We are a consumer toy brand and have our toys made under contract. For next season we want a battery-powered walking toy robot that shoots soft darts from its shoulders, for children from five, sold in North America.

1. **Volume and price.** 100,000 a year, at no more than 7 dollars ex works without cells.
2. **Character.** White with blue trim. One arm ends in an open hand, the other in a toy gun. It walks, speaks, plays music and lights up in an automatic demonstration.
3. **Size.** With its arms down, at most 270 mm tall and 230 mm wide. At most 500 g with cells.
4. **Walking.** At least 25 mm/s on a smooth floor. It must stand on an 8 degree slope, facing up or down.
5. **Supply.** 4.5 V from common alkaline cells. 1.2 W while it walks with its lights on, speech apart. At least 4 hours of walking on a set.
6. **Misuse.** A child may hold a leg for as long as he likes, or put a cell in backwards, without harm. The cells are reached only with a tool, and the fastener stays on its cover.
7. **Posing.** Arms and launchers are set by hand and stay put. Loading a dart must not turn its launcher.
8. **Darts.** Two, each flying at least 1 m from a robot on the floor, with at most 0.08 J. None may fit the small-parts cylinder (31.7 mm bore, 65.3 mm on its longest slant).
9. **Strength.** To ASTM F963. Any part a child can grip takes a 67 N pull or push from any side.
10. **Maker.** A plastics moulder with hand assembly. Side cores in moulds are dear, so use few. Assemblers work with one screw thread and small hand presses.

**Design reasoning**

## What the brief really loads

Three needs govern the structure. The first is 67 N at a foot, because the leg is long and its drive sits close to the hip. The second is a held leg, which stalls whatever drives it. The third is the price, which leaves room for one motor and no position sensors.

## Walking without balancing

A true step means shifting the body over one foot. With legs 55 mm apart, that is 27.5 mm to either side of the middle, and it needs a second driven axis. At 7 dollars this loses.

The robot shuffles instead. Two opposed cranks rock the legs, and each foot has a rear wheel that turns forward only. The foot pushed back locks and the other rolls ahead.

- The crank has a 3 mm throw, 28 mm above the hip: asin(3/28) = 6.2° each way.
- The ankle is 95 mm below the hip, so each foot strokes 2 × 95 × 3/28 = 20 mm. One turn gives 41 mm, of which I expect the ratchets to lose about 5.
- A second bar beside each leg bar makes a parallelogram, which keeps the sole level.

## One small motor, 117 to 1

A 130-size motor stalls at 2.4 mN m. Three stages of 10:36 give 46.7:1 and 0.11 N m before losses, perhaps 0.08 after. Spent cells would bring that down to about 0.06 N m, which is what I allow for walking, so nothing would be left over. Four stages (10:30 twice, 10:36 twice) give 116.6:1, or about 0.19 N m after losses. At 5,900 rpm loaded the crank turns at 51 rpm.

A spring-loaded face clutch between the last gear and the crank shaft slips at an estimated 0.10 to 0.12 N m. That lies below the 0.14 N m I expect from spent cells, so a held leg should slip the clutch before it stalls the motor. The controller also stops the motor for 20 s when its current has stayed over 0.28 A for 2 s.

The crank shaft is 3 mm hexagon steel, which sets the two cranks exactly opposite.

| Joint | Needs | Has |
|---|---|---|
| Crank | 0.06 N m | 0.19 N m, slips at 0.10 to 0.12 |
| Shoulder | 50 g at 60 mm = 0.03 N m | 0.06 N m from a ring on twelve flats (estimate) |
| Launcher tilt | 3.3 N × 45 mm = 0.15 N m, about 0.2 with the trigger's drag | 0.35 N m from a ring in 48 teeth (estimate) |
| Forearm swivel | hold by hand | rubber ring squeezed by a fifth |

## Legs that must survive a 67 N push

A push at the ankle puts 67 × 95 / 28 = 227 N on the crank pin. The leg bar is a channel, 9 mm wide at the hip, with a 3 mm floor and 2 mm walls. Just above the hip hub it sees 227 × 24 / 96 mm³ = 57 MPa. ABS yields near 42 MPa and fails there. Acetal yields near 65, so the bar is acetal, on a 4 mm hardened rod.

A push under the end of the heel, 42.5 mm back, loads the link end on with 67 × 48.5 / 12 = 271 N. As an ABS channel 4.5 mm deep it should buckle at about 280 N, which is too close for an estimate, so the channel must be deeper.

## Cells in the back

| Set of three | Walking time at 0.26 A | Effect on mass |
|---|---|---|
| AAA, about 1 Ah | under 4 h | lightest |
| **AA, about 2 Ah** | over 7 h | 69 g |
| C | ample | adds about 130 g, which takes 380 g past 500 |

Cells in the feet would stand steadier, but their leads would flex at every step. So the cells lie across the back, behind the gearbox. The rear wheels stand 33 mm behind the shoulder line to carry them. Plastic posts keep a reversed cell off its contact, and a transistor blocks the supply if the whole set is reversed. The door's necked screw is held by a steel retainer.

## Shoulders, arms and darts

Launcher and arm share one axis. The arm's peg runs through the launcher's plate and is trapped in the torso's seam, so neither needs a screw there.

Arms carried straight on at the upper arm's 30° would span over 240 mm. A bend at the elbow brings the forearms upright as seen from the front.

The dart pushes a slider back about 11 mm until a sprung keyhole plate catches its neck. The spring stores about 0.02 J. At 74 mm the dart is longer than the cylinder's slant.

## Shells that open straight

Nearly every hole for a neck, peg or bar lies on a seam or along the pull, so the moulds pull straight. The exception is the gearbox: each half has a bore for a board screw across the pull, which needs a side pin. Feet and elbows use the same halves left and right.

| Pieces | Material | Process and what it asks |
|---|---|---|
| Shells, hand, gun, link, trigger, trim | ABS | injection moulding; walls of 1.1 to 1.4 mm in most places, drafted |
| Gears, clutch, cranks, leg bars, rings, slider, wheels, pawls | acetal | injection moulding; runs on steel, ABS or itself |
| Collar; visor, lens | PC, blue or smoked | injection moulding; visor and lens gated on hidden flanges |
| Darts | PP, TPE tips | moulded, then overmoulded |
| Tyres | natural rubber | pressed, stretched on |
| Cell contacts | DC01 steel, nickel plated | stamped |
| Crank shaft | C45 hexagon bar | sawn, turned |
| Springs | spring steel | coiled |
| Board | FR4 | etched, parts placed |

Motor, cells and their springs, speaker, switch, fuse, lamps, plugs, pins and screws are bought.

## Leads that never cross a joint

The neck is keyed, so the visor lamp's pair does not twist. Forks hold the leads clear of the cranks. Four plugs with different pole counts meet the board. A 0.9 A resettable fuse sits on the plus contact, ahead of every lead.

## Building and opening it

1. Fit contacts, fuse, switch and speaker in the torso back.
2. Close the gearbox on motor, gears and clutch. Add cranks, rods, board and legs, and screw it into the back.
3. Lay in the head, plug in the leads and lay in the arms with their launchers.
4. Screw on the front, which carries no lead.

All screws have a 2.6 mm thread. Six open the torso.

## Check against the brief

| Need | Verdict |
|---|---|
| 1 Price | Not costed: quotes for 100,000 a year must come to 7 dollars or less. One motor, no position sensors and shared foot and elbow moulds serve it |
| 2 Character | Looks met; the program, speech and music are still to be made |
| 3 Size | Met: 243 mm tall, of 270; about 198 mm wide, 207 with the forearm knobs turned out, of 230 |
| 3 Mass | To be weighed: 380 g planned, perhaps 435 |
| 4 Speed | 36 mm × 51/60 = 31 mm/s; ratchet loss to be tested |
| 4 Slope | To be tested: estimated to tip backward at 10°. **Missed** facing down, where all wheels roll freely: the front pair needs tyres and at least 0.5 × 9.81 × sin 8° = 0.7 N of drag, enough for the full 500 g, whose cost in current is to be tested |
| 5 Supply | Motor 0.22 A and lamps 0.04 A: 1.2 W, which leaves no room for the front wheels' drag, so the lamps must be dimmed to make up for it, and the whole tested. Speech takes it to 0.4 A. Hours to be tested |
| 6 Misuse | Cell cover met: it takes a screwdriver, and the screw's 2.6 mm thread cannot slip through the retainer's 1.9 mm bore; reversed cells to be tested, and clutch slip too, as it depends on grease |
| 7 Posing | To be tested |
| 8 Darts | Energy and length met: 0.02 J of 0.08, and 74 mm against 65.3. About 1.5 m at 15° up, as drawn, to be tested: an estimated 4.5 m/s × cos 15° × 0.36 s in the air = 1.56 m, less drag. Level shots fall just short at 0.9 m, but the brief sets no angle and the launchers tilt |
| 9 Strength, legs | To be tested: 57 of 65 MPa at the hip, and the 3.4 mm cheeks of the crank pin's slot may see more. Their stress is still to be calculated, as is a sideways push on the leg; the links need their deeper channel |
| 9 Strength, fingers | **Missed**: one finger hooked at its tip sees about 90 MPa, or 67 × 15 / 8.4 mm³ = 120 MPa from the worst side, and breaks |
| 9 Strength, arms | To be tested: 67 N sideways at the hand could bring the shoulder neck to 44 MPa, about where ABS yields. The elbow's grooved journal would see over 60 MPa if the cuff above it took no share. The neck's bore must go from 10 to 8 mm, for 44 × (13.2⁴ − 10⁴) / (13.2⁴ − 8⁴) = 34 MPa; a thicker journal has to be worked out. Head and launchers are to be tested too |
| 9 ASTM F963 | Not shown: drops, sharp edges, sound level, substances and the hold of the dart tips need a laboratory's tests |
| 10 Maker | Met: two side pins, both in the gearbox moulds, one 2.6 mm thread, and no shaft over 3 mm to press on |

Slim fingers are my trade for the look of the hand, but a snapped one can cut a child. All four must be joined to their tips, so that they share the pull: 120 / 4 = 30 MPa. The pawls fall by their own weight, which saves springs but means they must stay dry and clean.

To the buyer: the model that follows does not yet have the joined fingers, stronger arms, deeper links, braked front wheels or dimmed lamps. I cannot release it until all five are in and tested.

design.py (build123d, millimetres) builds the pieces and their assembly, and ends with product, the parts list, where each made piece names the folder of its shop programs. Its other words: bodies: what moves as one, the first standing still; joins: how the copies of a body hold; joints: a tree, each at 0 in the pose drawn; stops: copies that meet at the end of a range; loops: pins that close a linkage; couples: gears, screws, belts and cables; followers: pushed along until they touch; rolls: how it runs on the floor; springs: their two ends; cables: drawn only; order: each copy with the way it comes from, and how far; show: about six seconds of the product at work; along: threaded on before the wire is fixed; beside: lies by the product; bends: pressed aside as the other moves; yearly: how many are made in a year; spec: the ratings, loads, sizes and flows of such a product; drives: what moves each axis; tools: tool points with their payload. Part 1 of 4:

FILE: design.py
"""YOBI walking toy robot with shoulder dart launchers: moulded ABS shells round a one-motor shuffling drive.

x is toward the robot's left, y toward its back, z up. Limbs are drawn for the left side and mirrored.
"""
import math
from bisect import bisect
from functools import cache
from itertools import accumulate

from build123d import *


def slope(angle):
    return math.tan(math.radians(angle))


def toward(start, length, angle):
    """The point at that length from start, angle degrees from the second axis toward the first."""
    return (start[0] + length * math.sin(math.radians(angle)), start[1] + length * math.cos(math.radians(angle)))


def both_sides(half):
    """A closed outline from its right half; corners are (u, v) or (u, v, radius)."""
    return [*half, *((-u, *rest) for u, *rest in reversed(half) if u)]


def flipped(corners):
    return [(-u, *rest) for u, *rest in corners]


def box(u0, u1, v0, v1, r=0):
    return [(u0, v0, r), (u1, v0, r), (u1, v1, r), (u0, v1, r)]


def polygon(across_flats, sides=8):
    """A regular polygon with its corners on the axes, so that every flat has draft."""
    return [toward((0, 0), across_flats / 2 / math.cos(math.pi / sides), 360 * k / sides) for k in range(sides)]


# ---------------------------------------------------------------- Sizes common to the mouldings
WALL, RIB = 1.25, 1.1
SKIN_DRAFT, RIB_DRAFT = 1.5, 0.6
FIT, PLAY = 0.1, 0.2  # a side: parts that locate, parts that run
LEAD_IN, SEAT_LEAD_IN = 0.3, 0.5  # chamfers on spigots, sockets and bores, and on the seats of steel pins
SCREW_D, SCREW_L = 2.6, 8  # pan head tapping screw
PILOT_D, CLEAR_D, BOSS_D = 2.1, 2.8, 5.2
WELL_D, WELL_WALL, SEAT_H = 5.4, 1.1, 2.6
SPIGOT_D, SPIGOT_H = 5.0, 1.0
PIN_D, PIN_H = 2.0, 2.5
TRIM_T, SEAM_PEG_D = 1.1, 2.4  # blue trim pieces
FRONT, BACK, OUTER, INNER = 1, -1, 1, -1
ACROSS = Plane.XZ  # parting of torso, head and arms: (x, z), heights toward the front
ALONG = Plane.YZ  # parting of legs, feet, launchers and gearbox: (y, z), heights toward the left
FRAMES = {"trunk": Plane((0, 0, 0), (0, 0, 1), (0, -1, 0)), "leg": Plane((0, 0, 0), (0, 0, 1), (1, 0, 0)), "foot": ALONG, "shoulder": ACROSS}

# ---------------------------------------------------------------- Skeleton
HEAD_Z, SHOULDER_Z, CRANK_Z, HIP_Z, ANKLE_Z = 221, 170, 146, 118, 23
LEG_X, LAUNCHER_X, ARM_X = 27.5, 45.4, 50.3
BAR_Y, LINK_Y = -6, 6  # the leg's parallelogram
THROW = 3  # crank radius
UPPER_ARM_SPREAD, ELBOW_AT, ELBOW_BEND, ELBOW_TWIST = 30, (29.6, -25.8), 39, 45
LEFT_ARM_RAISE, RIGHT_ARM_RAISE, LAUNCHER_TILT = 15, -15, 15
# Left (1) and right (-1): an arm swings until its forearm meets the pod, a launcher until it meets the torso or the forearm
ARM_RANGE, TILT_RANGE = {1: (-159, 162), -1: (-159, 166)}, {1: (-132, 118), -1: (-148, 118)}

# ---------------------------------------------------------------- Torso, heights from the floor
TORSO_WALL, TORSO_TOP, TORSO_SIDE = 1.4, 198.3, 39.6
# height, half width, depth to the front, depth to the back, fullness
TRUNK = [(95, 19, 12, 11.5, 3), (97.5, 22, 16.5, 15.5, 3), (102, 24.5, 20.3, 19.3, 3), (108, 27, 23.2, 22.3, 3), (116, 29.5, 25.5, 24, 3), (125, 31.4, 27, 25, 3),
         (135, 33.4, 27.6, 25.5, 3), (147, 35, 29.5, 26, 3.1), (160, 37.8, 31.6, 27, 3.3), (172, 38.7, 32.3, 27, 3.5), (182, 38.7, 30.8, 26.5, 3.5),
         (190, 38.2, 26.5, 24, 3.5), (195, 36.4, 21, 20, 3.5), (TORSO_TOP, 32.5, 15, 15.5, 3.5)]
SIDE_CUT = [(16.5, 85), (16.5, 108.5), (20.8, 117.5), (24.6, 123.3), (29, 125), (TORSO_SIDE, 125.8), (TORSO_SIDE, 215), (60, 215), (60, 85)]
HIP_HALF = 17  # the thighs swing in openings twice this long
HIP_OPENING = both_sides([(0, 107), (HIP_HALF + 0.1, 108.5, 2), (HIP_HALF + 0.1, 125.5, 8), (0, 126.8)])
SHOULDER_BOSS_D = 47
SHOULDER_WALL = 2.4  # above and below each peg, where a hand on the arm bends the flank
GUARD, GUARD_RAKE = [(17, 186), (17, 204.2), (22.5, 203.6), (31, 186)], ((-20, 192), (-7.5, 204.5))
RELIEF = 0.3  # depth of the flank and shoulder panels
FLANK = [(42, 159), (33.8, 154.5), (19.5, 145.5, 25), (11.5, 136, 12), (10, 129.8), (42, 138.6)]
SCOOP = [(42, 195.5), (22.5, 184.5), (26.5, 192), (24, 203), (42, 203)]
BUCKLE, BUCKLE_H = both_sides([(10.3, 129.4, 1), (6.2, 114.8, 3.5)]), 0.7
BELLY, BELLY_PEGS = both_sides([(8.2, 127.2, 1.5), (4.7, 116.8, 2)]), [(-3.2, 122.5), (3.2, 122.5)]
CHEST_Z, CHEST_RING_D, CHEST_RING_Y, LENS_D, LENS_SEAT_Y = 168.6, 24.2, -34, 14.2, -28.8
COLLAR = both_sides([(0, 184.2, 22), (18.7, 196.8), (27.8, 192.6, 1), (21, 183.3, 22), (6.5, 178.3), (5, 176.5)])
COLLAR_PEGS = [(-13, 185.5), (13, 185.5), (0, 159)]
TORSO_SCREWS = [(way * x, z) for x, z in ((24, 191.6), (26.5, 132.5), (7, 102.5)) for way in (1, -1)]
PACK, PACK_Y = box(-30.9, 30.9, 137.2, 197.3, 5), 32.5  # the hump of the cell bay
CELL_D, CELL_L, CELL_PITCH, CELL_Y, CELL_Z = 14.3, 50.3, 14.7, 23.4, 163.5  # three AA cells, IEC LR6
# The bay, its door and its contacts
BAY_X, BAY_HALF, BAY_FLOOR, DOOR_Y, DOOR_LAP = 27.45, 22.2, 16.1, 30.8, 1.2
DOOR_SCREW, DOOR_CUP_D, DOOR_CUP_Y, DOOR_CUP_FLOOR, DOOR_TABS, DOOR_TAB_W = (0, 190.9), 7.6, 27.2, 2.6, (-18, 18), 6
# The door's screw is captive: it has a neck, and a steel retainer, pressed into the door from below, catches its thread
DOOR_SCREW_L, DOOR_NECK_D, DOOR_NECK_L, DOOR_RING, DOOR_RING_SEAT = 12, 1.8, 7, (1.9, 4.8, 0.3), (4.76, 1.2)
CONTACT_T, CONTACT_W, CONTACT_H, BARB = 0.3, 12, 14.4, [(0, 2), (0.3, 4), (0, 4)]
# Each cell's plus pole bears on a dimple and its minus pole on a conical spring: 3 N on the shortest LR6 (49.2), 4 N on the longest (50.5).
# The bay's posts stop a cell before its spring lies flat, and keep a reversed cell off the dimple
CONTACT_X, DIMPLE_D, DIMPLE_H, POST_H = BAY_X - 0.05, 2.4, 0.8, 1.7
PLUS_X = CONTACT_X - CONTACT_T - DIMPLE_H
CELL_SPRING = (0.5, 8.6, 5, 8, PLUS_X + CONTACT_X - CONTACT_T - CELL_L)  # wire, base and top diameter, free length, fitted length
FUSE_D, FUSE_T, FUSE_PITCH, FUSE_LEGS = 7.4, 3, 5.1, (9, 6)  # radial PTC on the plus contact's tab
SOLDER_TAB = (2.6, 5.5)
SPEAKER_D, SPEAKER_Z, SPEAKER_Y, GRILLE = 27, 122.5, 19, [(-7, 12), (-3.5, 17), (0, 19), (3.5, 17), (7, 12)]
SWITCH_AT, SWITCH_BODY, SWITCH_TRAVEL, SWITCH_KNOB, SWITCH_PINS = (12.7, 191.3), (12.7, 6.4, 6.6), 2.2, (3.9, 4), (4.7, 4.5)  # SS12D10
# The knob lies in a well, below the face of the back; the switch stands in a pocket, shut in by a prop on the gearbox
SWITCH_WELL, SWITCH_SUNK, SWITCH_POCKET = (12.4, 6), 2.8, 5
SWITCH_Y = PACK_Y - SWITCH_SUNK - TORSO_WALL
# Forks that the leads are pressed into, on the floor of the cell bay and on the gearbox's sides
WIRE_D, FORK_PRONG, FORK_W, FORK_H = 1, 1.5, 2.4, 3.2
BAY_FORKS, CASE_FORK = [(24.6, 145), (24.6, 157), (-24.6, 157)], (-13.5, 167)

# ---------------------------------------------------------------- Head, about the middle of the helmet
# height, half width, depth to the face, depth to the nape, fullness
HELMET = [(-19.6, 12.4, 13.6, 12.6, 2.1), (-17, 15.3, 17, 15.5, 2.1), (-12, 18.2, 20, 19, 2.15), (-4, 20.2, 21.8, 21, 2.2), (1, 20.2, 21.7, 21, 2.15), (21.8, 19.9, 21.2, 20.6, 2.1)]
CROWN_H, JAW_NOTCH = 18.5, [(14.6, -24), (15, -14.2), (26, -13), (26, -24)]
EAR, EAR_Z = [(12, 0), (12, 11), (19.2, 11, 1), (20.2, 8.6), (21.8, 7.4, 1.5), (22.6, 0)], -1
VISOR = both_sides([(0, 11.6, 55), (15.9, 7.8, 3), (15.9, -1.8, 3), (6.5, -4.8, 10), (0, -9.4, 5)])
VISOR_RIM, VISOR_T = 0.9, 1.2
NECK_D = 22
NECK_AF, NECK_BORE = 17.6, 14.4
HEAD_SCREWS, HEAD_PINS = [(0, -13.6)], [(-5.5, 13.8), (5.5, 13.8)]
LED_D, LED_FLANGE_D, HEAD_LED_Y, HEAD_LED_Z = 5, 5.8, 4, 2

# ---------------------------------------------------------------- Launcher, about the shoulder axis on its seam
PLATE_D, PLATE_H, STALK_W, BORE_Z, BORE_D = 52.6, 4.6, 16, 45.3, 5
# along the bore, radius
POD = [(-20, 0), (-19, 8.6, 3), (-14.6, 10.8), (-14, 11.9), (-5, 14.7, 25), (9, 14.4, 22), (19.5, 9, 5), (21, 0)]
MUZZLE_Y, MUZZLE_REACH, MUZZLE_LOBE = -24, 8, 7.6
CHEEK, CHEEK_H = box(-7, 9, BORE_Z - 4.6, BORE_Z + 4.6, 1.5), 16
STRAKE, STRAKE_H = [(-13.4, BORE_Z - 2.6), (-5, BORE_Z - 4.2), (-5, BORE_Z + 4.2), (-13.4, BORE_Z + 2.6)], 0.6  # from the nose to each cheek
SPINE, SPINE_W = [(-7, BORE_Z + 13), (-6.4, BORE_Z + 15.8, 0.8), (8, BORE_Z + 15.8, 0.8), (9, BORE_Z + 12.6)], 8.6
KEEL = [(-15, BORE_Z - 9), (-13.5, BORE_Z - 13.2, 1), (-7, BORE_Z - 15.6), (8, BORE_Z - 15.6), (8, BORE_Z - 9)]
LAUNCHER_SCREWS = [(-2, BORE_Z - 9.2)]
LAUNCHER_PINS = [(-15, -12), (15, -12), (0, 19), (11, BORE_Z + 6.9)]
WINDOW_INNER, WINDOW_OUTER, SPOKE_W, LOWER_SPOKE_W = 13.4, 22.8, 12, 7.5
SLIDER_D, SLIDER_L, SLIDER_Y, SLIDER_TRAVEL = 8.8, 12.5, -8, 12
TRIGGER_Y, TRIGGER_T, TRIGGER_W, TRIGGER_STEM, TRIGGER_FOOT, TRIGGER_TRAVEL = -10.3, 2, 10, 7, -5.2, 1.7
BUTTON_W, BUTTON_T, BUTTON_TOP = 8.6, 4, 15
TRIGGER_SEAT = -10.2
DART_D, DART_NECK_D, DART_NECK_L, DART_L, OVERTRAVEL, TIP_D, TIP_L = 4.4, 2.4, 3.4, 60, 0.8, 8.4, 14  # 74 long, so it stands out of the small-parts cylinder (65.3 on the slant)
# wire, outer diameter, active coils, free length, fitted length
DART_SPRING = (0.45, 6.2, 9, 25, SLIDER_L + SLIDER_TRAVEL - 1.4)  # 3.3 N to load; the dart leaves at 4.5 m/s with 0.014 J
TRIGGER_SPRING = (0.3, 3.4, 4, 6.5, TRIGGER_FOOT - TRIGGER_SEAT)

# ---------------------------------------------------------------- Upper arm, about the shoulder axis on its inner face
# outward, bottom, top, depth, fullness
PAULDRON = [(0, -26.3, 26.3, 26.2, 2), (2, -27.8, 26.3, 26.5, 2), (4.5, -28.6, 26.2, 26.3, 2), (8, -27, 25.8, 25.4, 2.05), (12.5, -21.3, 25.2, 23.2, 2.1), (17, -9.5, 24.3, 19, 2.2),
            (20.5, 0.5, 22.6, 14, 2.2), (22.8, 7, 20, 9, 2.2), (24.3, 11.5, 17, 4, 2.2)]
CREST_AT, CREST_R, CREST = (11.8, 19), 9.6, [(1, 32), (1, 21), (15.5, 8.5, 6), (23, 15), (23, 32)]
SLEEVE_AT, SLEEVE_ANGLE, SLEEVE = (20.8, -8), 14, [(-11, 0), (-11, 14.5), (0, 13.3, 0.8), (1.3, 0)]
UPPER_ARM_D, UPPER_ARM_L, UPPER_ARM_END = 19, 32, 3.6
PEG_D, PEG_WALL, PEG_NECK_D, PEG_BORE, DETENT_AF, DETENT_SIDES, DETENT_L = 18, 1.5, 13.2, 10, 14, 12, 6
ARM_SCREWS = [(11.5, 13), toward(ELBOW_AT, 14, -UPPER_ARM_SPREAD)]
ARM_WALL, ARM_PINS = 1.4, [(5.5, -19)]
ARMPIT_RIB = [(0.5, -11.4), (12.3, -19.8), (21.3, 5.4), (20.2, 5.8), (11.7, -18), (0.5, -10)]  # ties the sleeve to the inner face
DETENT_X, DETENT_W, DETENT_SPAN, DETENT_BAR, DETENT_GRIP, DETENT_LUG = 30.6, 5, 26, 1.6, 0.3, 4
THRUST_D, THRUST_H = 23, 0.25
# A hoop, keyed to the torso, clicks in teeth in the launcher's plate. It holds 0.35 N m; loading a dart asks 0.2
TILT_RING_D, TILT_RING_T, TILT_RING_W, TILT_RING_X, TILT_LUG, TILT_NOSE_W, TILT_GRIP = 30, 1.4, 5.4, TORSO_SIDE + PLAY, (4, 1.1, 2.4), 2.4, 0.2
TILT_TEETH, TILT_TIP_D, TILT_ROOT_D, TILT_RIM_D = 48, 33.2, 34.8, 37.2

# ---------------------------------------------------------------- Elbow and forearms, downward from the middle of the elbow
ELBOW_AF, ELBOW_FLANGE_D, ELBOW_BORE = 10.6, 14.4, 6.4
CUFF_D, CUFF_FROM, FOREARM_TOP, SWIVEL_D, SWIVEL_L = 23.5, 4.3, 8.5, 12, 3.7
ORING = (9, 1.5)  # squeezed by a fifth
# down the arm, radius
CLAW_ARM = [(FOREARM_TOP - 0.1, 0), (FOREARM_TOP + 0.7, 14.2, 4), (22, 20, 24), (37.5, 19.2, 16), (46.5, 12.8), (50, 0)]
CLAW_CUFF = [(41, 0), (45.4, 15, 1), (50.6, 14.6, 1.5), (51.5, 0)]
GUN_ARM = [(FOREARM_TOP - 0.1, 0), (FOREARM_TOP + 0.7, 13.2, 3), (21, 17.6, 24), (36.5, 17.4, 20), (44.5, 12.2), (49, 0)]
GUN_CUFF = [(39, 0), (43.2, 14.4, 1), (52, 13.8, 1), (52.4, 12.5), (56.5, 12.3, 6), (60.6, 10.2, 1.5), (61.3, 0)]
WRIST, GUN_END = CLAW_CUFF[-1][0], GUN_CUFF[-1][0]
ARMOUR_H = 0.9
CLAW_ARMOUR = [(-1.5, -11), (0, -21), (10, -28.5), (9.5, -43), (26, -43), (26, -11)]
GUN_ARMOUR = both_sides([(2.5, -12.5), (2.5, -20.5), (9, -27), (10, -42)])
GUN_BLOCK, GUN_BLOCK_H = box(-5, 2, -38, -25, 1), 2.2
GUN_RIBS, CLAW_RIB, ARM_RIB_H = [box(-7.6, -6.2, -36, -27), box(3.2, 4.6, -36, -27)], box(1.5, 5.5, -16.5, -12, 0.6), 1.5
ELBOW_PAD, ELBOW_PAD_W = [(12, -11.8), (24, -11.8), (24, -17), (12, -17)], 10  # above each knob
KNOB, KNOB_Z = [(-9, 0), (-9, 7.8), (-3.4, 7.4, 0.8), (-2.9, 6.4), (0.9, 0, 8)], -25
CLAW_KNOB_X, GUN_KNOB_X, GUN_PAD = -23.2, 22, [(16, -33), (19, -33.5, 1), (18.2, -39, 6), (15, -44.5, 1), (12.5, -43.5)]
FOREARM_SCREWS = [(0, -19.5), (0, -34)]
WRIST_AF, GUN_AF = 17.5, 14.6
BARREL_D, BARREL_BORE, BARREL_L, BARREL_CIRCLE = 6, 3.2, 6.2, 8.2
# The hand, downward from the wrist: height, half depth, width, fullness. The palm is hollow and open between the fingers and the thumb
PALM = {OUTER: [(-15, 10.9, 10.4, 5), (-9, 11, 11.4, 4.2), (-0.2, 10.6, 11, 3.4)], INNER: [(-9.5, 9.8, 9.4, 3), (-5, 10.7, 10.8, 3.2), (-0.2, 10.6, 11, 3.4)]}
GRIP = [(-6.4, -20), (-5, -7.5, 4), (0, -4.6, 4), (5.8, -8.5, 6), (6.6, -20)]
FINGER, FINGER_D = [(8.2, -13), (6.8, -19.5), (1.6, -23), (-3.6, -25)], 4.4
FINGERS = [(-7.8, 0), (-2.6, 0.4), (2.6, 2), (7.8, 4)]  # where each lies, and how much shorter it is
KNUCKLE_AT, KNUCKLE_D, KNUCKLE_H = (6.2, -11.6), 5.6, 0.6  # it runs out at the palm's edge, so that it leaves the mould
THUMB, THUMB_D, THUMB_Y = [(-6.4, -5), (-10, -11), (-11, -16)], 7, -5.8

# ---------------------------------------------------------------- Leg and foot, from the seam and the floor
# height, depth to the back, depth to the front, outer width, inner width, fullness
LEG = [(29.5, 25, 24.5, 22.8, 23.6, 2.6), (39, 23.5, 23, 21.8, 23, 2.6), (50, 20.8, 20, 17.7, 19.2, 2.6), (58, 19, 18.7, 16, 17.2, 2.6), (66, 18, 18.5, 15.5, 16.6, 2.6),
       (75, 17.8, 19, 15.5, 17.2, 2.6), (86, 18, 18.5, 15.5, 17.8, 2.6), (99, 18, 18, 14.8, 17, 2.6), (107, 17, 17, 13.6, 15.8, 2.6), (125, 15.6, 15.6, 12, 14.4, 2.5)]
THIGH_DOME = 11.5
THIGH_FLAT = [(-10.3, 135), (-10.3, 93.5), (-22, 83), (-30, 83), (-30, 135)]
THIGH_OPENING = both_sides([(10.8, 111.5, 2), (11, 135)])
SHIN_ARCH = both_sides([(0, 37, 24), (13, 30.8, 20), (20.8, 29.9), (20.8, 10)])
KNEE_DISC_AT, KNEE_DISC_D, KNEE_DISC_X = (0, 76), 17, {OUTER: 17.6, INNER: 19}
ANKLE_DISC_AT, ANKLE_DISC_D, ANKLE_DISC_X = (0, 29.5), 22, {OUTER: 24.6, INNER: 25.3}
HIP_PAD, SHIN_BAND = both_sides([(7.5, 99.5, 2), (6, 117, 3)]), [(-30, 20), (-30, 44.5), (-12, 38.5, 30), (12, 38.5, 30), (30, 44.5), (30, 20)]
THIGH_PANEL, THIGH_PANEL_H = both_sides([(8.6, 81), (9.6, 99, 60), (7.6, 113, 20), (3, 121)]), 0.4
KNEE_LINE, KNEE_LINE_DEPTH = box(-25, 25, 75.4, 76.6), 0.3
TRIM_SEAM_W, TRIM_SEAM_DEPTH = 0.5, 0.15  # the seam of leg and foot runs on over knee cap and toe band
KNEE_SHIELD = both_sides([(0, 57.5, 9), (13.4, 73.5, 4), (11, 81.5, 5), (0, 82.5)])
KNEE_BULGE, KNEE_BULGE_Y = [(56, 0), (56, 15.8), (73, 18, 70), (86, 15.8), (86, 0)], -3  # height, radius
KNEE_CAP, KNEE_PEG_Z = both_sides([(0, 66.3, 22), (9.3, 68.3, 6), (9.3, 79.8, 5.5)]), 73.5
LEG_SCREWS = [(-14.5, 87.5), (-14, 40.5)]
LEG_PINS, BAR_PEGS_Z, BAR_PEG_D = [(12, 95), (13.4, 48)], (102, 54), 3
POST_W, POST_T, POST_WEB, LINK_PAD_D = 4.4, 3.2, 18, 3  # the posts that carry the leg on its bar, and the pad that keeps the link on its rod
# backward, sole, top, half width, fullness
FOOT = [(-42, 3.5, 14, 13, 3.5), (-40.5, 2, 17.5, 16.5, 4), (-38, 1.5, 20.5, 18.6, 4.3), (-33, 1.5, 24, 19.6, 4.6), (-24, 1.5, 27.2, 19.8, 4.8), (-12, 1.5, 28.2, 19.8, 4.8),
        (12, 1.5, 28, 19.8, 4.8), (30.5, 1.5, 25.5, 19.6, 4.6), (37.5, 1.5, 23.5, 18.6, 4.3), (41, 2, 21, 16.5, 4), (42.5, 3.5, 18, 13.5, 3.5)]
INSTEP, INSTEP_H = box(-18, 16, 20, 33.5, 4), 11.2
TOE_BAND = both_sides([(0, -34.6, 30), (11, -35.5, 6), (22, -37.4), (22, -17.5), (16.8, -17.5), (14, -27, 6), (0, -28.2)])  # seen from above
TOE_BAND_Z, TOE_PEG_Y = 18, -31.4
FOOT_WALL, FOOT_SCREWS, FOOT_PINS = 1.2, [(-32.5, 11), (14, 10)], [(19, 20.5)]
WHEEL_D, WHEEL_Z, WHEEL_Y, IDLER_Y, WHEEL_W, AXLE = 14, 7, 33, -17.5, 10, (2, 16)  # with the play of its legs it tips backward at 10 degrees
TYRE_BORE, TYRE_W, RATCHET_D, RATCHET_ROOT, RATCHET_TEETH, RATCHET_W = 10, 6, 11.6, 9.4, 12, 3.2
PAWL_AT, PAWL_LIFT = (WHEEL_Y + 3.5, 16.5), 14  # the pawl falls by its own weight, so its pin is fitted dry
PAWL_W = 2.4  # its blade clears the wheel's flange by more than the end play of both
BAR_X, BAR_T, BAR_W, HUB_WALL, ANKLE_PIN, ANKLE_HUB_D, HUB_PLAY = 19.2, 3, 4.6, 2, (2, 22), 5.4, 0.15
ANKLE_WEB = 20  # how far the web under each ankle boss reaches down the foot's wall
HIP_ROD, LINK_ROD, HUB_CAP = (4, 55), (3, 45), 1.2
# A push from the side brings the foot against an ankle disc, and the shell then spares the bar's slim end
YOKE_W = 12
LEG_BAR = [(YOKE_W / 2, CRANK_Z), (YOKE_W / 2, 128), (4.5, 122), (4.5, 54), (BAR_W / 2, ANKLE_Z)]  # half width, height
CHANNEL_WALL, CHANNEL = 2, [(0, 129), (4.8, 124), (5.2, 120), (9.5, 117.5), (9.5, 101), (5.8, 80), (0, 57)]  # depth, height
# The link is a channel too, widest at its middle, as a push under the heel loads it end on
LINK_BAR = [(2.5, HIP_Z), (4.5, 70), (BAR_W / 2, 30), (BAR_W / 2, ANKLE_Z)]  # half width, height
LINK_DEPTH, LINK_WALL = 4.5, 1.4

# ---------------------------------------------------------------- Gearbox
MODULE, PINION_TEETH, SHIFT, BACKLASH = 0.5, 10, 0.35, 0.04
WHEEL_TEETH, STAGE_ANGLES = (36, 36, 30, 30), (35, -36, 70, -20)  # from the crank up to the motor
CENTRE_PLAY = (0, 0.05, 0.05, 0.05)  # the play of the bearings adds 0.17 to the first and 0.06 to the others
RATIO = math.prod(teeth / PINION_TEETH for teeth in WHEEL_TEETH)
AXES = [(BAR_Y, CRANK_Z)]
for teeth, angle, play in zip(WHEEL_TEETH, STAGE_ANGLES, CENTRE_PLAY):
    AXES.append(toward(AXES[-1], MODULE * (teeth + PINION_TEETH) / 2 + play, angle))
CRANK_AT, THIRD_AT, SECOND_AT, FIRST_AT, MOTOR_AT = AXES
CASE = [(-12, 112, 5), (12, 112, 5), (13.4, 150, 20), (13.4, 186.9, 6), (-18, 186.9, 4.3), (-18, 137, 8), (-12, 124, 8)]
CASE_X, CASE_WALL, CASE_SCREWS, CASE_PINS = 14.5, 1.2, [(-13.6, 182.6), (6.4, 140.5), (-4, 129)], [(7, 126)]
EAR_AT, EAR_Y, EAR_T, TAIL_T = (19.5, 161.5), 4, 2.4, 2.8
GEAR_PIN_D, GEAR_BORE, HUB_H = 2, 2.1, 0.7
FAST_GEAR, SLOW_GEAR = (5, 2.5), (7.6, 3)  # length of the pinion, width of the wheel
FIRST_X, SECOND_X, THIRD_X, PINION_X, PINION_L = 3.6, 0, -6.6, 6.2, 5.2  # where each pinion begins
GEAR_PINS = [(FIRST_AT, 0.5, 14), (SECOND_AT, -3, 14), (THIRD_AT, -10.5, 18)]  # axis, start, length
OUTPUT_X, OUTPUT_W, CLUTCH_D, CLUTCH_T, CLUTCH_TEETH, CLUTCH_TOOTH, CLUTCH_FLANK = -6.8, 3.8, 14, 2.6, 6, 0.8, 30
RIDGE_R, GROOVE_R = (3.6, CLUTCH_D / 2 - 0.4), (3.2, CLUTCH_D / 2 + 1)  # the hub's grooves are longer than the ridges and open at the rim
SHAFT_AF, SHAFT_L, JOURNAL_D, CRANK_X, CRANK_D, CRANK_PIN_D, CRANK_PIN_BORE = 3, 34, 6.4, 11.6, 11.5, 5, 2
CLIP_GROOVE_D, CLIP_D, CLIP_T, CLIP_GROOVE_W, SHAFT_CHAMFER, WASHER_T = 2.3, 6, 0.6, 0.7, 0.3, 0.8  # DIN 6799 E-clips take the clutch spring's force
WASHER_X = FIT + CLIP_T - CRANK_X
CLIPS_X = (WASHER_X - CLIP_T, OUTPUT_X + OUTPUT_W + CLUTCH_T)
GROOVES_X = (CLIPS_X[0], CLIPS_X[1] + CLIP_T - CLIP_GROOVE_W)
CLUTCH_SPRING = (0.8, 8, 2.5, 8.2, OUTPUT_X + OUTPUT_W - 1.4 - WASHER_X - WASHER_T)  # 11 N fitted, 15 N as it slips
MOTOR_X, MOTOR_D, MOTOR_FLATS, MOTOR_L, MOTOR_SHAFT_L = 2, 20, 15, 25, 9.5  # 130 size
# Three claws in the left half centre the can at its pinion end, between the wheels: angle from the top, radius of the can there
MOTOR_CLAWS, MOTOR_GRIP, MOTOR_STOP = [(0, MOTOR_FLATS / 2), (100, MOTOR_D / 2), (244, MOTOR_D / 2)], 0.02, 1.5
HOOD, HOOD_X = [(BAR_Y - 10.1, 141), (BAR_Y + 10.1, 141), (BAR_Y + 10.1, 156.3, 1), (BAR_Y - 10.1, 156.3, 6)], 23.2  # over each crank and yoke
PROP_X, PROP_T, PROP_Y = 13.5, 2, SWITCH_Y - SWITCH_BODY[1] - 0.05
PROP = [(1, 186), (11.6, 182.6), (14.2, 188.4), (PROP_Y, 188.4, 0.5), (PROP_Y, 194.2, 0.5), (14, 194.2, 3)]
BOARD_W, BOARD_H, BOARD_T, BOARD_Y, BOARD_SCREW_X, BOARD_SCREW_L, LED_PITCH, LED_GAP = 32, 34, 0.8, -23.4, 10.5, 6, 2.54, 1.5
BOARD_CORNER = 2
# Molex PicoBlade sockets at the board's edges: x, y, turn. Each has its own number of poles, and the cells' plug, the widest, enters no other
SOCKETS = {"cell": (-12.4, -10, 270), "motor": (-12.4, 10, 270), "speaker": (12.4, -10, 90), "visor": (12.4, 10, 90)}
POLES, SOCKET_MOUTH, SOCKET_PITCH, PLUG_END = {"cell": 5, "motor": 4, "speaker": 3, "visor": 2}, 2.6, 1.25, 3.7


# ---------------------------------------------------------------- Modelling helpers
def section(x, y0, y1, high, n, foot, draft, rake):
    """Half an outline across X at x: y0 to y1 wide at z = foot, rising to z = high. n: 2 an ellipse, 3 full, 6 nearly square."""
    y, half, tall = (y0 + y1) / 2, (y1 - y0) / 2, high - foot
    lean, up = min(draft * abs(tall), 0.6 * half), Vector(rake * abs(tall), 0, tall)
    turns = [k * math.pi / 400 for k in range(401)]
    rise = [math.sin(t) ** (2 / n) if 0 < k < 400 else 0 for k, t in enumerate(turns)]
    fine = [Vector(x, y + (half - lean * r) * math.copysign(abs(math.cos(t)) ** (2 / n), math.cos(t)), foot) + up * r for t, r in zip(turns, rise)]
    run = [0, *accumulate((b - a).length for a, b in zip(fine, fine[1:]))]
    spots = [(bisect(run, s := run[-1] * k / 12) - 1, s) for k in range(1, 12)]
    points = [fine[0], *(fine[i] + (fine[i + 1] - fine[i]) * ((s - run[i]) / (run[i + 1] - run[i])) for i, s in spots), fine[-1]]
    ways = [(Vector(0, -lean, 0) + up * way).normalized() * (run[-1] / 12) for way in (1, -1)]
    return Wire([Edge.make_spline(points, ways, parameters=list(range(13)), scale=False), Edge.make_line(fine[-1], fine[0])])


def even(rows, count):
    """Rows at even steps, on curves that pass through the given ones and never overshoot them."""
    steps = [math.hypot(b[0] - a[0], max(abs(v - u) for u, v in zip(a[1:4], b[1:4]))) for a, b in zip(rows, rows[1:])]
    rates = [[(v - u) / h for u, v in zip(a, b)] for a, b, h in zip(rows, rows[1:], steps)]
    slopes = [rates[0], *([2 * p * q / (p + q) if p * q > 0 else 0 for p, q in zip(a, b)] for a, b in zip(rates, rates[1:])), rates[-1]]
    out = []
    for i in range(count):
        s, k = i * sum(steps) / (count - 1), 0
        while k < len(steps) - 1 and s > steps[k]:
            s, k = s - steps[k], k + 1
        t, h = s / steps[k], steps[k]
        out.append([(1 + 2 * t) * (1 - t) ** 2 * a + t * (1 - t) ** 2 * h * p + t * t * (3 - 2 * t) * b + t * t * (t - 1) * h * q
                    for a, b, p, q in zip(rows[k], rows[k + 1], slopes[k], slopes[k + 1])])
    return out


def closed_end(rows, way, depth, inset):
    """The rows from one end on, with that end domed over depth, flat (0) or open (None)."""
    x, y0, y1, high, n = rows[0]
    if depth:
        y, x, depth = (y0 + y1) / 2, x + way * inset, way * (depth - inset)
        dome = (0.15, 0.3, 0.45, 0.6, 0.75, 0.87, 0.95, 1)
        return [(x + depth * (1 - math.sqrt(1 - f * f)), y + (y0 - y) * f, y + (y1 - y) * f, high * f, n) for f in dome] + rows[1:]
    x += way * (-abs(inset) if depth is None else inset)
    while way * (rows[1][0] - x) < 0.5:
        rows = rows[1:]
    return [tuple(u + (v - u) * (x - rows[0][0]) / (rows[1][0] - rows[0][0]) for u, v in zip(rows[0], rows[1]))] + rows[1:]


@cache
def body(rows, side, inset, frame, ends=(0, 0), count=18):
    """Half of a smooth, drafted body through rows (along, across from, across to, depth, fullness), on one side of its parting and a
    little past it. inset moves the skin inward."""
    near = lambda rs: [(rs[max(k - 1, 0)], rs[min(k + 1, len(rs) - 1)]) for k in range(len(rs))]
    moved = []
    for (x, y0, y1, high, n), (a, b) in zip(rows, near(rows)):
        shift = [inset * math.hypot(1, (b[i] - a[i]) / (b[0] - a[0])) for i in (1, 2, 3)]
        moved.append((x, y0 + shift[0], y1 - shift[1], high - shift[2], n))
    rows = even(closed_end(closed_end(moved, 1, ends[0], inset)[::-1], -1, ends[1], inset)[::-1], count)
    steep = [min(math.hypot(1, max(abs(b[1] - a[1]), abs(b[2] - a[2])) / (b[0] - a[0])), 4) for a, b in near(rows)]
    foot, rake = -side * (0.8 + 0.2 * inset), lambda k: slope(0.8) * (1 - 2 * k / (count - 1))
    return Solid.make_loft([FRAMES[frame] * section(x, y0, y1, side * high, n, foot, slope(SKIN_DRAFT) * steep[k], rake(k)) for k, (x, y0, y1, high, n) in enumerate(rows)])


def outline(corners, grow=0.0):
    """A face from corners (u, v) or (u, v, radius), grown outward. A radius that has no room shrinks to fit."""
    given, count = [Vector(c[0], c[1]) for c in corners], len(corners)
    hand = math.copysign(1, sum(a.cross(b).Z for a, b in zip(given, given[1:] + given[:1])))
    ways = [((p - given[k - 1]).normalized(), (given[(k + 1) % count] - p).normalized()) for k, p in enumerate(given)]
    points = [p + Vector(a.Y + b.Y, -a.X - b.X) * (hand * grow / (1 + a.dot(b))) for p, (a, b) in zip(given, ways)]
    halves = [math.acos(min(a.dot(b), 1)) / 2 for a, b in ways]
    radii = [max(c[2] + grow * math.copysign(1, hand * a.cross(b).Z), 0.2) if len(c) > 2 and c[2] else 0 for c, (a, b) in zip(corners, ways)]
    wants = [r * math.tan(half) for r, half in zip(radii, halves)]
    shares = [0.94 * (points[k] - points[k - 1]).length / (wants[k] + wants[k - 1] + 1e-9) for k in range(count)]
    stops, edges = [], []
    for k, (p, (a, b), half) in enumerate(zip(points, ways, halves)):
        leg = wants[k] * min(1, shares[k], shares[(k + 1) % count])
        stops.append((p - a * leg, p + b * leg, p + (b - a).normalized() * leg * math.tan(half / 2) if leg else None))
    for (start, end, middle), (following, _, _) in zip(stops, stops[1:] + stops[:1]):
        edges += [Edge.make_three_point_arc(start, middle, end)] if middle is not None else []
        edges.append(Edge.make_line(end, following))
    face = Face(Wire(edges))
    return face if face.normal_at().Z > 0 else -face


def prism(plane, corners, h0, h1, draft=0.0, grow=0.0):
    """The outline raised from height h0 to h1 over the plane; it widens by the draft on the way (narrows, if negative)."""
    faces = [plane.offset(h) * outline(corners, grow + slope(draft) * abs(h - h0)) for h in (h0, h1)]
    if not draft:
        return Solid.extrude(faces[0], plane.z_dir * (h1 - h0))
    return Solid.make_loft([f.outer_wire() for f in faces], ruled=True)


def post(plane, at, d, h0, h1, draft=0.0):
    """A round post or hole at (u, v), d across at height h0, widening by the draft toward h1."""
    base = Plane(plane.from_local_coords((*at, h0)), plane.x_dir, plane.z_dir * (h1 - h0))
    if not draft:
        return Solid.make_cylinder(d / 2, abs(h1 - h0), base)
    return Solid.make_cone(d / 2, d / 2 + slope(draft) * abs(h1 - h0), abs(h1 - h0), base)


def rib(plane, corners, side, start=-1.2, reach=36):
    """A rib or block that stands on a shell's inside and rises to the height start."""
    return prism(plane, corners, side * start, side * reach, RIB_DRAFT)


def turned(profile, origin, way, seam, inset=0.0):
    """The profile (along, radius) or (along, radius, corner radius), from axis to axis, revolved; it starts in the direction seam."""
    whole = [*profile, *((a, -r, *corner) for a, r, *corner in reversed(profile[1:-1]))]
    face = (outline(whole, -inset) & outline(box(-300, 300, 0, 300))).faces()[0]
    return Solid.revolve(Plane(origin, way, Vector(way).cross(Vector(seam))) * face, 360, Axis(origin, way))


def beyond(plane, side):
    """All that lies past the parting for the half on that side."""
    return prism(plane, box(-400, 400, -400, 400), 0, -side * 400)


def lead_in(plane, at, d, height, way, size=LEAD_IN):
    """The chamfer at the mouth of a bore that starts at that height and runs up (1) or down (-1)."""
    return post(plane, at, d + 2 * (size + 0.1), height - way * 0.1, height + way * (size + 0.1), -45)


def wire_fork(plane, at, h0, h1, upright):
    """Two prongs that rise from the height h0 to h1 and pinch a lead; it runs along the plane's second axis if upright, else along the first."""
    prongs = [box(way * WIRE_D / 2, way * (WIRE_D / 2 + FORK_PRONG), -FORK_W / 2, FORK_W / 2, 0.5) for way in (1, -1)]
    return [prism(plane, [(at[0] + u, at[1] + v, r) if upright else (at[0] + v, at[1] + u, r) for u, v, r in prong], h1, h0, RIB_DRAFT) for prong in prongs]


def screw_bosses(plane, places, side):
    """Hollow bosses for tapping screws, from the parting to the skin."""
    return [post(plane, p, BOSS_D, -side * 3, side * 36, RIB_DRAFT) - post(plane, p, PILOT_D + 0.04, -side * 4, side * 37, -0.52) for p in places]


def spigots(plane, places, side):
    """The ends of the bosses, which enter the other half and locate it."""
    nose = side * (LEAD_IN - SPIGOT_H)
    return [post(plane, p, SPIGOT_D, side * 0.5, nose) + post(plane, p, SPIGOT_D, nose, -side * SPIGOT_H, -45) - post(plane, p, PILOT_D, side, -side * 2) for p in places]


def well_walls(plane, places, side):
    return [post(plane, p, WELL_D + 2 * WELL_WALL, -side * 3, side * 36, RIB_DRAFT) for p in places]


def wells(plane, places, side):
    """For each screw: the well for its head, the clearance hole and the socket for the other half's spigot."""
    steps = [(WELL_D, SEAT_H, 40, RIB_DRAFT), (CLEAR_D, -1, SEAT_H + 1, 0), (SPIGOT_D + 2 * FIT, -1, SPIGOT_H, 0)]
    return [post(plane, p, d, side * h0, side * h1, draft) for p in places for d, h0, h1, draft in steps] + [lead_in(plane, p, SPIGOT_D + 2 * FIT, 0, side) for p in places]


def pin_sockets(plane, places, side):
    return [post(plane, p, PIN_D + 2.3, -side * 3, side * 36, RIB_DRAFT) - post(plane, p, PIN_D + 0.22, -side * 4, side * 37, -0.52) - lead_in(plane, p, PIN_D + 0.15, 0, side) for p in places]


def pin_posts(plane, places, side):
    return [post(plane, p, PIN_D + 0.8, -side * 3, side * 36, RIB_DRAFT) for p in places]


def pins(plane, places, side):
    return [post(plane, p, PIN_D, side * 0.5, -side * PIN_H, -1) for p in places]


def fixings(plane, screws, dowels, side, heads):
    """What stands inside a half shell to join it to the other: wells and pins on the side of the screw heads, else bosses and sockets."""
    if side == heads:
        return well_walls(plane, screws, side) + pin_posts(plane, dowels, side)
    return screw_bosses(plane, screws, side) + pin_sockets(plane, dowels, side)


def finish_fixings(shell, plane, screws, dowels, side, heads):
    """The shell with its screw wells and pins, or with its spigots."""
    with BuildPart() as half:
        add(shell)
        if side == heads and screws:
            add(wells(plane, screws, side), mode=Mode.SUBTRACT)
        add(pins(plane, dowels, side) if side == heads else spigots(plane, screws, side))
    return half.part


def axle_boss(at, d, side, start, end, reach=30, webs=()):
    """A boss from the wall to the height start, with a blind seat for a steel pin that ends at the height end."""
    seat = [post(ALONG, at, d + 0.04, side * (start - 1), side * (end + FIT)), lead_in(ALONG, at, d + 0.04, side * start, side, SEAT_LEAD_IN)]
    return sum(webs, post(ALONG, at, d + 2, side * start, side * reach, RIB_DRAFT)) - seat


def left_to_right(piece):
    with BuildPart() as other:
        add(mirror(piece, about=Plane.YZ, mode=Mode.PRIVATE))
    return other.part


# ---------------------------------------------------------------- Torso
def trunk(side, inset):
    """The inner skin draws in at the top, where the shoulder panels would thin the wall."""
    halves = [w - 2 * RELIEF * (inset >= TORSO_WALL and z > SCOOP[1][1]) for z, w, *_ in TRUNK]
    return body(tuple((z, -w, w, front if side == FRONT else back, n) for w, (z, _, front, back, n) in zip(halves, TRUNK)), side, inset, "trunk", count=22)


def guards(side, inset):
    """The two fins of the collar, either side of the neck."""
    (y0, z0), (y1, z1) = GUARD_RAKE
    rake = prism(ALONG, [(side * y, z) for y, z in ((2 * y0 - y1, 2 * z0 - z1), (2 * y1 - y0, 2 * z1 - z0), (-60, 220))], -50, 50, grow=1.5 * inset)
    return [prism(ACROSS, corners, -side * (0.6 + inset), side * 24, -1, -inset) - rake for corners in (GUARD, flipped(GUARD))]


def pack(inset):
    """The hump on the back that holds the cell bay."""
    edge = 2 - inset / 2
    faces = [ACROSS.offset(-y) * outline(PACK, -inset - grow) for y, grow in ((6, 0), (PACK_Y - inset - edge, 0.4), (PACK_Y - inset, 0.4 + 0.6 * edge))]
    return Solid.make_loft([face.outer_wire() for face in faces], ruled=True)


@cache
def torso_form(side, inset):
    with BuildPart() as form:
        add(trunk(side, inset))
        if not inset:
            panels = [prism(ACROSS, corners, -side * 2, side * 36, 0.6) for panel in (FLANK, SCOOP) for corners in (panel, flipped(panel))]
            add([panel - trunk(side, RELIEF) for panel in panels], mode=Mode.SUBTRACT)
        if not inset and side == FRONT:
            add(trunk(side, -BUCKLE_H) & prism(ACROSS, BUCKLE, 20, 36))
        add([post(ALONG, (0, SHOULDER_Z), SHOULDER_BOSS_D - 2 * inset, way * 20, way * 45).rotate(Axis((0, 0, SHOULDER_Z), (1, 0, 0)), 90 - 90 * side) for way in (1, -1)])
        add(guards(side, inset))
        if side == BACK:
            add(pack(inset))
        for way, corners in ((1, SIDE_CUT), (-1, flipped(SIDE_CUT))):
            flank = prism(ACROSS, corners, -side * 26, side * 36, 0.6, inset - 0.27)
            add(flank - prism(ALONG, box(-HIP_HALF, HIP_HALF, HIP_Z, HIP_Z + 14), way * 13, way * 36) if inset else flank, mode=Mode.SUBTRACT)
        if not inset:
            add(beyond(ACROSS, side), mode=Mode.SUBTRACT)
    return form.part


def torso_openings():
    """Where the neck, the shoulder pegs, the lugs of the tilt rings and the legs pass through the seam. The lugs move outward as a ring clicks."""
    (wide, thick, long), r = TILT_LUG, TILT_RING_D / 2
    notch = both_sides([(0, r - thick / 2 - 0.5), (wide / 2 + FIT, r - thick / 2 - PLAY), (wide / 2 + FIT, r + thick / 2 + 0.8), (0, r + thick / 2 + 1.1)])
    return [*(prism(ALONG, [(y, SHOULDER_Z + up * z) for y, z in notch], way * (TILT_RING_X - long - 0.5), way * (TORSO_SIDE + 2)) for way in (1, -1) for up in (1, -1)),
            prism(Plane.XY, polygon(NECK_AF + 2 * FIT), TORSO_TOP - 4, TORSO_TOP + 3),
            *(post(ALONG, (0, SHOULDER_Z), PEG_NECK_D + 2 * FIT, way * (TORSO_SIDE - 3), way * (TORSO_SIDE + 2)) for way in (1, -1)),
            *(prism(ALONG, HIP_OPENING, way * 13, way * 38) for way in (1, -1))]


def detent_ribs(side):
    """Ribs above and below each detent ring, notched for its lugs, and the thicker flank that they stand on."""
    ribs = []
    for way in (1, -1):
        for up in (1, -1):
            z = SHOULDER_Z + up * (DETENT_SPAN / 2 + DETENT_BAR + FIT + 0.25 + RIB / 2)
            notch = box(way * (DETENT_X - FIT), way * (DETENT_X + DETENT_W + FIT), z - 3, z + 3)
            ribs.append(rib(ACROSS, box(way * (DETENT_X - 2), way * 45, z - RIB / 2, z + RIB / 2), side) - prism(ACROSS, notch, -side * 3, side * (DETENT_LUG / 2 + FIT)))
            ribs.append(rib(ACROSS, box(way * (TORSO_SIDE - SHOULDER_WALL), way * 45, SHOULDER_Z + up * (PEG_D / 2 + PLAY), SHOULDER_Z + up * SHOULDER_BOSS_D / 2), side))
    return ribs


def make_torso_front():
    x, z = TORSO_SCREWS[2]
    with BuildPart() as room:
        add(torso_form(FRONT, TORSO_WALL))
        add(beyond(ACROSS.offset(-1), FRONT), mode=Mode.SUBTRACT)
        add(screw_bosses(ACROSS, TORSO_SCREWS, FRONT) + detent_ribs(FRONT), mode=Mode.SUBTRACT)
        # Guides that keep the leg bars on the hip rods
        add([rib(ACROSS, box(way * (BAR_X + BAR_T + 0.35), way * (x - 1.9), z - RIB / 2, z + RIB / 2), FRONT) for way in (1, -1)], mode=Mode.SUBTRACT)
        # Pads that keep the top wall whole under the shoulder panels
        add([rib(ACROSS, box(way * 23, way * 36, TORSO_TOP - TORSO_WALL - RELIEF, TORSO_TOP + 1), FRONT) for way in (1, -1)], mode=Mode.SUBTRACT)
        # A rib that holds the gearbox's tail against the back half
        tail_x, tail_z = TORSO_SCREWS[4]
        add(rib(ACROSS, box(1.9 - tail_x, tail_x - 1.9, tail_z - RIB / 2, tail_z + RIB / 2), FRONT, TAIL_T + 0.05), mode=Mode.SUBTRACT)
        # Seat for the lens
        add(post(ACROSS, (0, CHEST_Z), LENS_D + 2.6, -LENS_SEAT_Y, 36), mode=Mode.SUBTRACT)
    with BuildPart() as shell:
        add(torso_form(FRONT, 0))
        add(room.part, mode=Mode.SUBTRACT)
        add(torso_openings(), mode=Mode.SUBTRACT)
        add(post(ACROSS, (0, CHEST_Z), LENS_D + 2 * FIT, 25, 40, 0.6), mode=Mode.SUBTRACT)
        add([post(ACROSS, at, PIN_D + FIT, 22, 40) for at in COLLAR_PEGS + BELLY_PEGS], mode=Mode.SUBTRACT)
    return finish_fixings(shell.part, ACROSS, TORSO_SCREWS, [], FRONT, BACK)


BAY = box(-BAY_X, BAY_X, CELL_Z - BAY_HALF, CELL_Z + BAY_HALF)
# The contacts: which end of the bay, the height of the middle, the number of cells that each touches
CONTACTS = [(1, CELL_Z - CELL_PITCH / 2, 2), (-1, CELL_Z + CELL_PITCH / 2, 2), (1, CELL_Z + CELL_PITCH, 1), (-1, CELL_Z - CELL_PITCH, 1)]


def bay_pocket():
    return prism(ACROSS, BAY, -BAY_FLOOR, -40, RIB_DRAFT)


def door_outline(grow, y0, y1):
    with BuildPart() as shape:
        add(prism(ACROSS, box(-BAY_X - DOOR_LAP, BAY_X + DOOR_LAP, CELL_Z - BAY_HALF - DOOR_LAP, CELL_Z + BAY_HALF + DOOR_LAP, 1.5), -y0, -y1, grow=grow))
        add(prism(ACROSS, box(-DOOR_CUP_D / 2 - 0.5, DOOR_CUP_D / 2 + 0.5, CELL_Z, DOOR_SCREW[1] + DOOR_CUP_D / 2 + 0.3, 4), -y0, -y1, grow=grow))
    return shape.part


def switch_well():
    (x, z), (w, h) = SWITCH_AT, SWITCH_WELL
    return prism(ACROSS, box(x - w / 2, x + w / 2, z - h / 2, z + h / 2, 1.5), SWITCH_SUNK - PACK_Y, -40, SKIN_DRAFT)

def make_torso_back():
    (sx, sz), (sw, _, sh) = SWITCH_AT, SWITCH_BODY
    head = DOOR_CUP_Y + DOOR_CUP_FLOOR
    with BuildPart() as room:
        add(torso_form(BACK, TORSO_WALL))
        add(beyond(ACROSS.offset(1), BACK), mode=Mode.SUBTRACT)
        add(well_walls(ACROSS, TORSO_SCREWS, BACK) + detent_ribs(BACK), mode=Mode.SUBTRACT)
        add(prism(ACROSS, box(-BAY_X - 0.2, BAY_X + 0.2, CELL_Z - BAY_HALF - 0.7, CELL_Z + BAY_HALF), WALL - BAY_FLOOR, -40, RIB_DRAFT, WALL + 0.55), mode=Mode.SUBTRACT)
        add([post(ACROSS, (way * EAR_AT[0], EAR_AT[1]), BOSS_D, -EAR_Y - EAR_T, -BAY_FLOOR, RIB_DRAFT) for way in (1, -1)], mode=Mode.SUBTRACT)
        add([rib(ACROSS, box(x - 2.8, x + 2.8, z - 5, z + 4.3), BACK, BAY_FLOOR) for x, z in TORSO_SCREWS[:2]], mode=Mode.SUBTRACT)
        # Boss for the door's screw, pocket for the switch, seat for the speaker, forks for the leads
        add(rib(ACROSS, box(-5.3, 5.3, DOOR_SCREW[1] - 5, DOOR_SCREW[1] + 7), BACK, DOOR_CUP_Y - WALL), mode=Mode.SUBTRACT)
        add(prism(ACROSS, both_sides([(BOSS_D / 2, DOOR_SCREW[1] - 4), (BOSS_D / 2, DOOR_SCREW[1] + BOSS_D / 2, 2.4)]), DOOR_SCREW_L + 0.5 - head, -DOOR_CUP_Y, RIB_DRAFT), mode=Mode.SUBTRACT)
        add(prism(ACROSS, box(sx - sw / 2 - RIB, sx + sw / 2 + RIB, sz - 5, sz + 6), -SWITCH_Y, -36), mode=Mode.SUBTRACT)
        cheeks = [box(sx + way * (sw / 2 + 1.5 * FIT), sx + way * (sw / 2 + 1.5 * FIT + RIB), sz - 5, sz + 6) for way in (1, -1)]
        cheeks.append(box(sx - RIB / 2, sx + RIB / 2, sz + sh / 2 + 1.5 * FIT, sz + 6))
        add([rib(ACROSS, cheek, BACK, SWITCH_Y - SWITCH_POCKET) for cheek in cheeks], mode=Mode.SUBTRACT)
        add([prong for at in BAY_FORKS for prong in wire_fork(ACROSS, at, 0.5 - BAY_FLOOR, WALL + FORK_H - BAY_FLOOR, True)], mode=Mode.SUBTRACT)
        seat = post(ACROSS, (0, SPEAKER_Z), SPEAKER_D + 2.4, 1.8 - SPEAKER_Y, -36, RIB_DRAFT) - post(ACROSS, (0, SPEAKER_Z), SPEAKER_D + 2 * FIT, 0, -SPEAKER_Y)
        add(seat - post(ACROSS, (0, SPEAKER_Z), SPEAKER_D - 2, -15, -37, -RIB_DRAFT), mode=Mode.SUBTRACT)
    with BuildPart() as bay:
        add(bay_pocket())
        # Saddles between the cells, and posts with slots for the contacts
        for z in (CELL_Z - CELL_PITCH / 2, CELL_Z + CELL_PITCH / 2):
            add(prism(ACROSS, box(-20, 20, z - RIB / 2, z + RIB / 2), -BAY_FLOOR - 2.8, -BAY_FLOOR + 1), mode=Mode.SUBTRACT)
        for way in (1, -1):
            for z in (CELL_Z - 1.5 * CELL_PITCH, CELL_Z + way * CELL_PITCH / 2, CELL_Z + 1.5 * CELL_PITCH):
                add(prism(ACROSS, box(way * (BAY_X - POST_H), way * (BAY_X + 2), z - 2.2, z + 2.2), 2 - DOOR_Y, 1 - BAY_FLOOR, RIB_DRAFT), mode=Mode.SUBTRACT)
        for way, z, cells in CONTACTS:
            half = (CONTACT_W + (cells - 1) * CELL_PITCH) / 2 + FIT
            add(prism(ACROSS, box(way * (BAY_X - CONTACT_T - 2 * FIT), way * BAY_X, z - half, z + half), -BAY_FLOOR, -40, RIB_DRAFT))
    with BuildPart() as shell:
        add(torso_form(BACK, 0))
        add(room.part, mode=Mode.SUBTRACT)
        add(torso_openings(), mode=Mode.SUBTRACT)
        add([bay.part, door_outline(PLAY, DOOR_Y, 40), post(ACROSS, DOOR_SCREW, DOOR_CUP_D + 2 * PLAY + FIT, -DOOR_CUP_Y, -40, 1)], mode=Mode.SUBTRACT)
        add([post(ACROSS, DOOR_SCREW, CLEAR_D, DOOR_NECK_L - head, -DOOR_CUP_Y - 1, 0.52), post(ACROSS, DOOR_SCREW, PILOT_D, DOOR_NECK_L - head - 1, DOOR_SCREW_L + 1 - head, -0.52)], mode=Mode.SUBTRACT)
        add([post(ACROSS, (way * EAR_AT[0], EAR_AT[1]), PILOT_D, 0.5 - EAR_Y - EAR_T, WALL - BAY_FLOOR, -0.52) for way in (1, -1)], mode=Mode.SUBTRACT)
        # Windows for the door's tabs and the solder tabs, the switch's well and slot, the speaker's grille
        add([prism(ACROSS, box(x - DOOR_TAB_W / 2 - 0.5, x + DOOR_TAB_W / 2 + 0.5, CELL_Z - BAY_HALF - 2.5, CELL_Z - BAY_HALF + 0.6), -DOOR_Y - 0.05, -12, RIB_DRAFT) for x in DOOR_TABS], mode=Mode.SUBTRACT)
        add([prism(ACROSS, box(way * (BAY_X - 1), way * (BAY_X + 0.05), z - 1.6, z + 1.6), -BAY_FLOOR - 0.5, -12) for way, z, cells in CONTACTS if cells == 1], mode=Mode.SUBTRACT)
        half = SWITCH_KNOB[0] / 2 + 0.3
        add(prism(ACROSS, box(sx - half - SWITCH_TRAVEL / 2, sx + half + SWITCH_TRAVEL / 2, sz - half, sz + half, 0.3), 1 - SWITCH_Y, -40), mode=Mode.SUBTRACT)
        add(switch_well(), mode=Mode.SUBTRACT)
        add([prism(ACROSS, box(-w / 2, w / 2, SPEAKER_Z + z - 0.8, SPEAKER_Z + z + 0.8, 0.75), -SPEAKER_Y, -30) for z, w in GRILLE], mode=Mode.SUBTRACT)
    return finish_fixings(shell.part, ACROSS, TORSO_SCREWS, [], BACK, BACK)


def make_cell_door():
    low = CELL_Z - BAY_HALF - DOOR_LAP
    with BuildPart() as door:
        add(door_outline(0, DOOR_Y, DOOR_Y + TORSO_WALL))
        add(post(ACROSS, DOOR_SCREW, DOOR_CUP_D - FIT, -DOOR_CUP_Y, -DOOR_Y - 1, RIB_DRAFT))
        add([post(ACROSS, DOOR_SCREW, WELL_D, -DOOR_CUP_Y - DOOR_CUP_FLOOR, -40), post(ACROSS, DOOR_SCREW, CLEAR_D, 0, -40)], mode=Mode.SUBTRACT)
        add(post(ACROSS, DOOR_SCREW, DOOR_RING_SEAT[0], 0, -DOOR_CUP_Y - DOOR_RING_SEAT[1]), mode=Mode.SUBTRACT)
        for x in DOOR_TABS:
            add(prism(ALONG, [(DOOR_Y + 0.5, low), (DOOR_Y - FIT, low), (DOOR_Y - FIT, low - 1.1), (DOOR_Y - 1.4, low - 1.1, 0.5), (DOOR_Y - 1.4, low + 2.4), (DOOR_Y + 0.5, low + 2.4)],
                      x - DOOR_TAB_W / 2, x + DOOR_TAB_W / 2))
        # Ribs to push it open by
        add([prism(ACROSS, box(-8, 8, z - 0.6, z + 0.6, 0.5), -DOOR_Y - 1, -DOOR_Y - TORSO_WALL - 0.5) for z in (175, 178, 181)])
    return door.part


def trim_pegs(places, inset):
    """Pegs that reach from under the chest's skin into the trim."""
    return [(post(ACROSS, at, PIN_D, 20, 40) & trunk(FRONT, inset - 0.5)) - trunk(FRONT, TORSO_WALL) for at in places]


def make_collar():
    with BuildPart() as collar:
        add(trunk(FRONT, -TRIM_T) & prism(ACROSS, COLLAR, 12, 40))
        add(turned([(28, 0), (28, CHEST_RING_D / 2), (-CHEST_RING_Y - 0.5, CHEST_RING_D / 2 - 0.2, 0.6), (-CHEST_RING_Y, LENS_D / 2 + 1), (-CHEST_RING_Y, 0)], (0, 0, CHEST_Z), (0, -1, 0), (0, 0, -1)))
        add(trunk(FRONT, 0), mode=Mode.SUBTRACT)
        add(post(ACROSS, (0, CHEST_Z), LENS_D + 0.3, 20, 40), mode=Mode.SUBTRACT)
        add(trim_pegs(COLLAR_PEGS, 0))
    return collar.part


def make_belly_plate():
    with BuildPart() as plate:
        add(trunk(FRONT, -BUCKLE_H - TRIM_T) & prism(ACROSS, BELLY, 20, 40))
        add(trunk(FRONT, -BUCKLE_H), mode=Mode.SUBTRACT)
        add(trim_pegs(BELLY_PEGS, -BUCKLE_H))
    return plate.part


def make_chest_lens():
    """A smoked dome along z, from the face of its flange that bears on the chest."""
    r, top = LENS_D / 2, LENS_SEAT_Y - CHEST_RING_Y
    with BuildPart() as lens:
        add(turned([(-1.2, 0), (-1.2, r + 1.4), (0, r + 1.4), (0, r), (top, r - 0.1), (top + 3.3, r - 3.2, 7), (top + 3.5, 0)], (0, 0, 0), (0, 0, 1), (0, 1, 0)))
        add(turned([(-2, 0), (-2, r - 1.2), (top - 0.5, r - 1.4), (top + 2.1, r - 3.8, 5.8), (top + 2.3, 0)], (0, 0, 0), (0, 0, 1), (0, 1, 0)), mode=Mode.SUBTRACT)
    return lens.part


def dimples(cells):
    """Where the cells' poles meet a contact."""
    return [((k - (cells - 1) / 2) * CELL_PITCH, CELL_Y - BAY_FLOOR - FIT) for k in range(cells)]
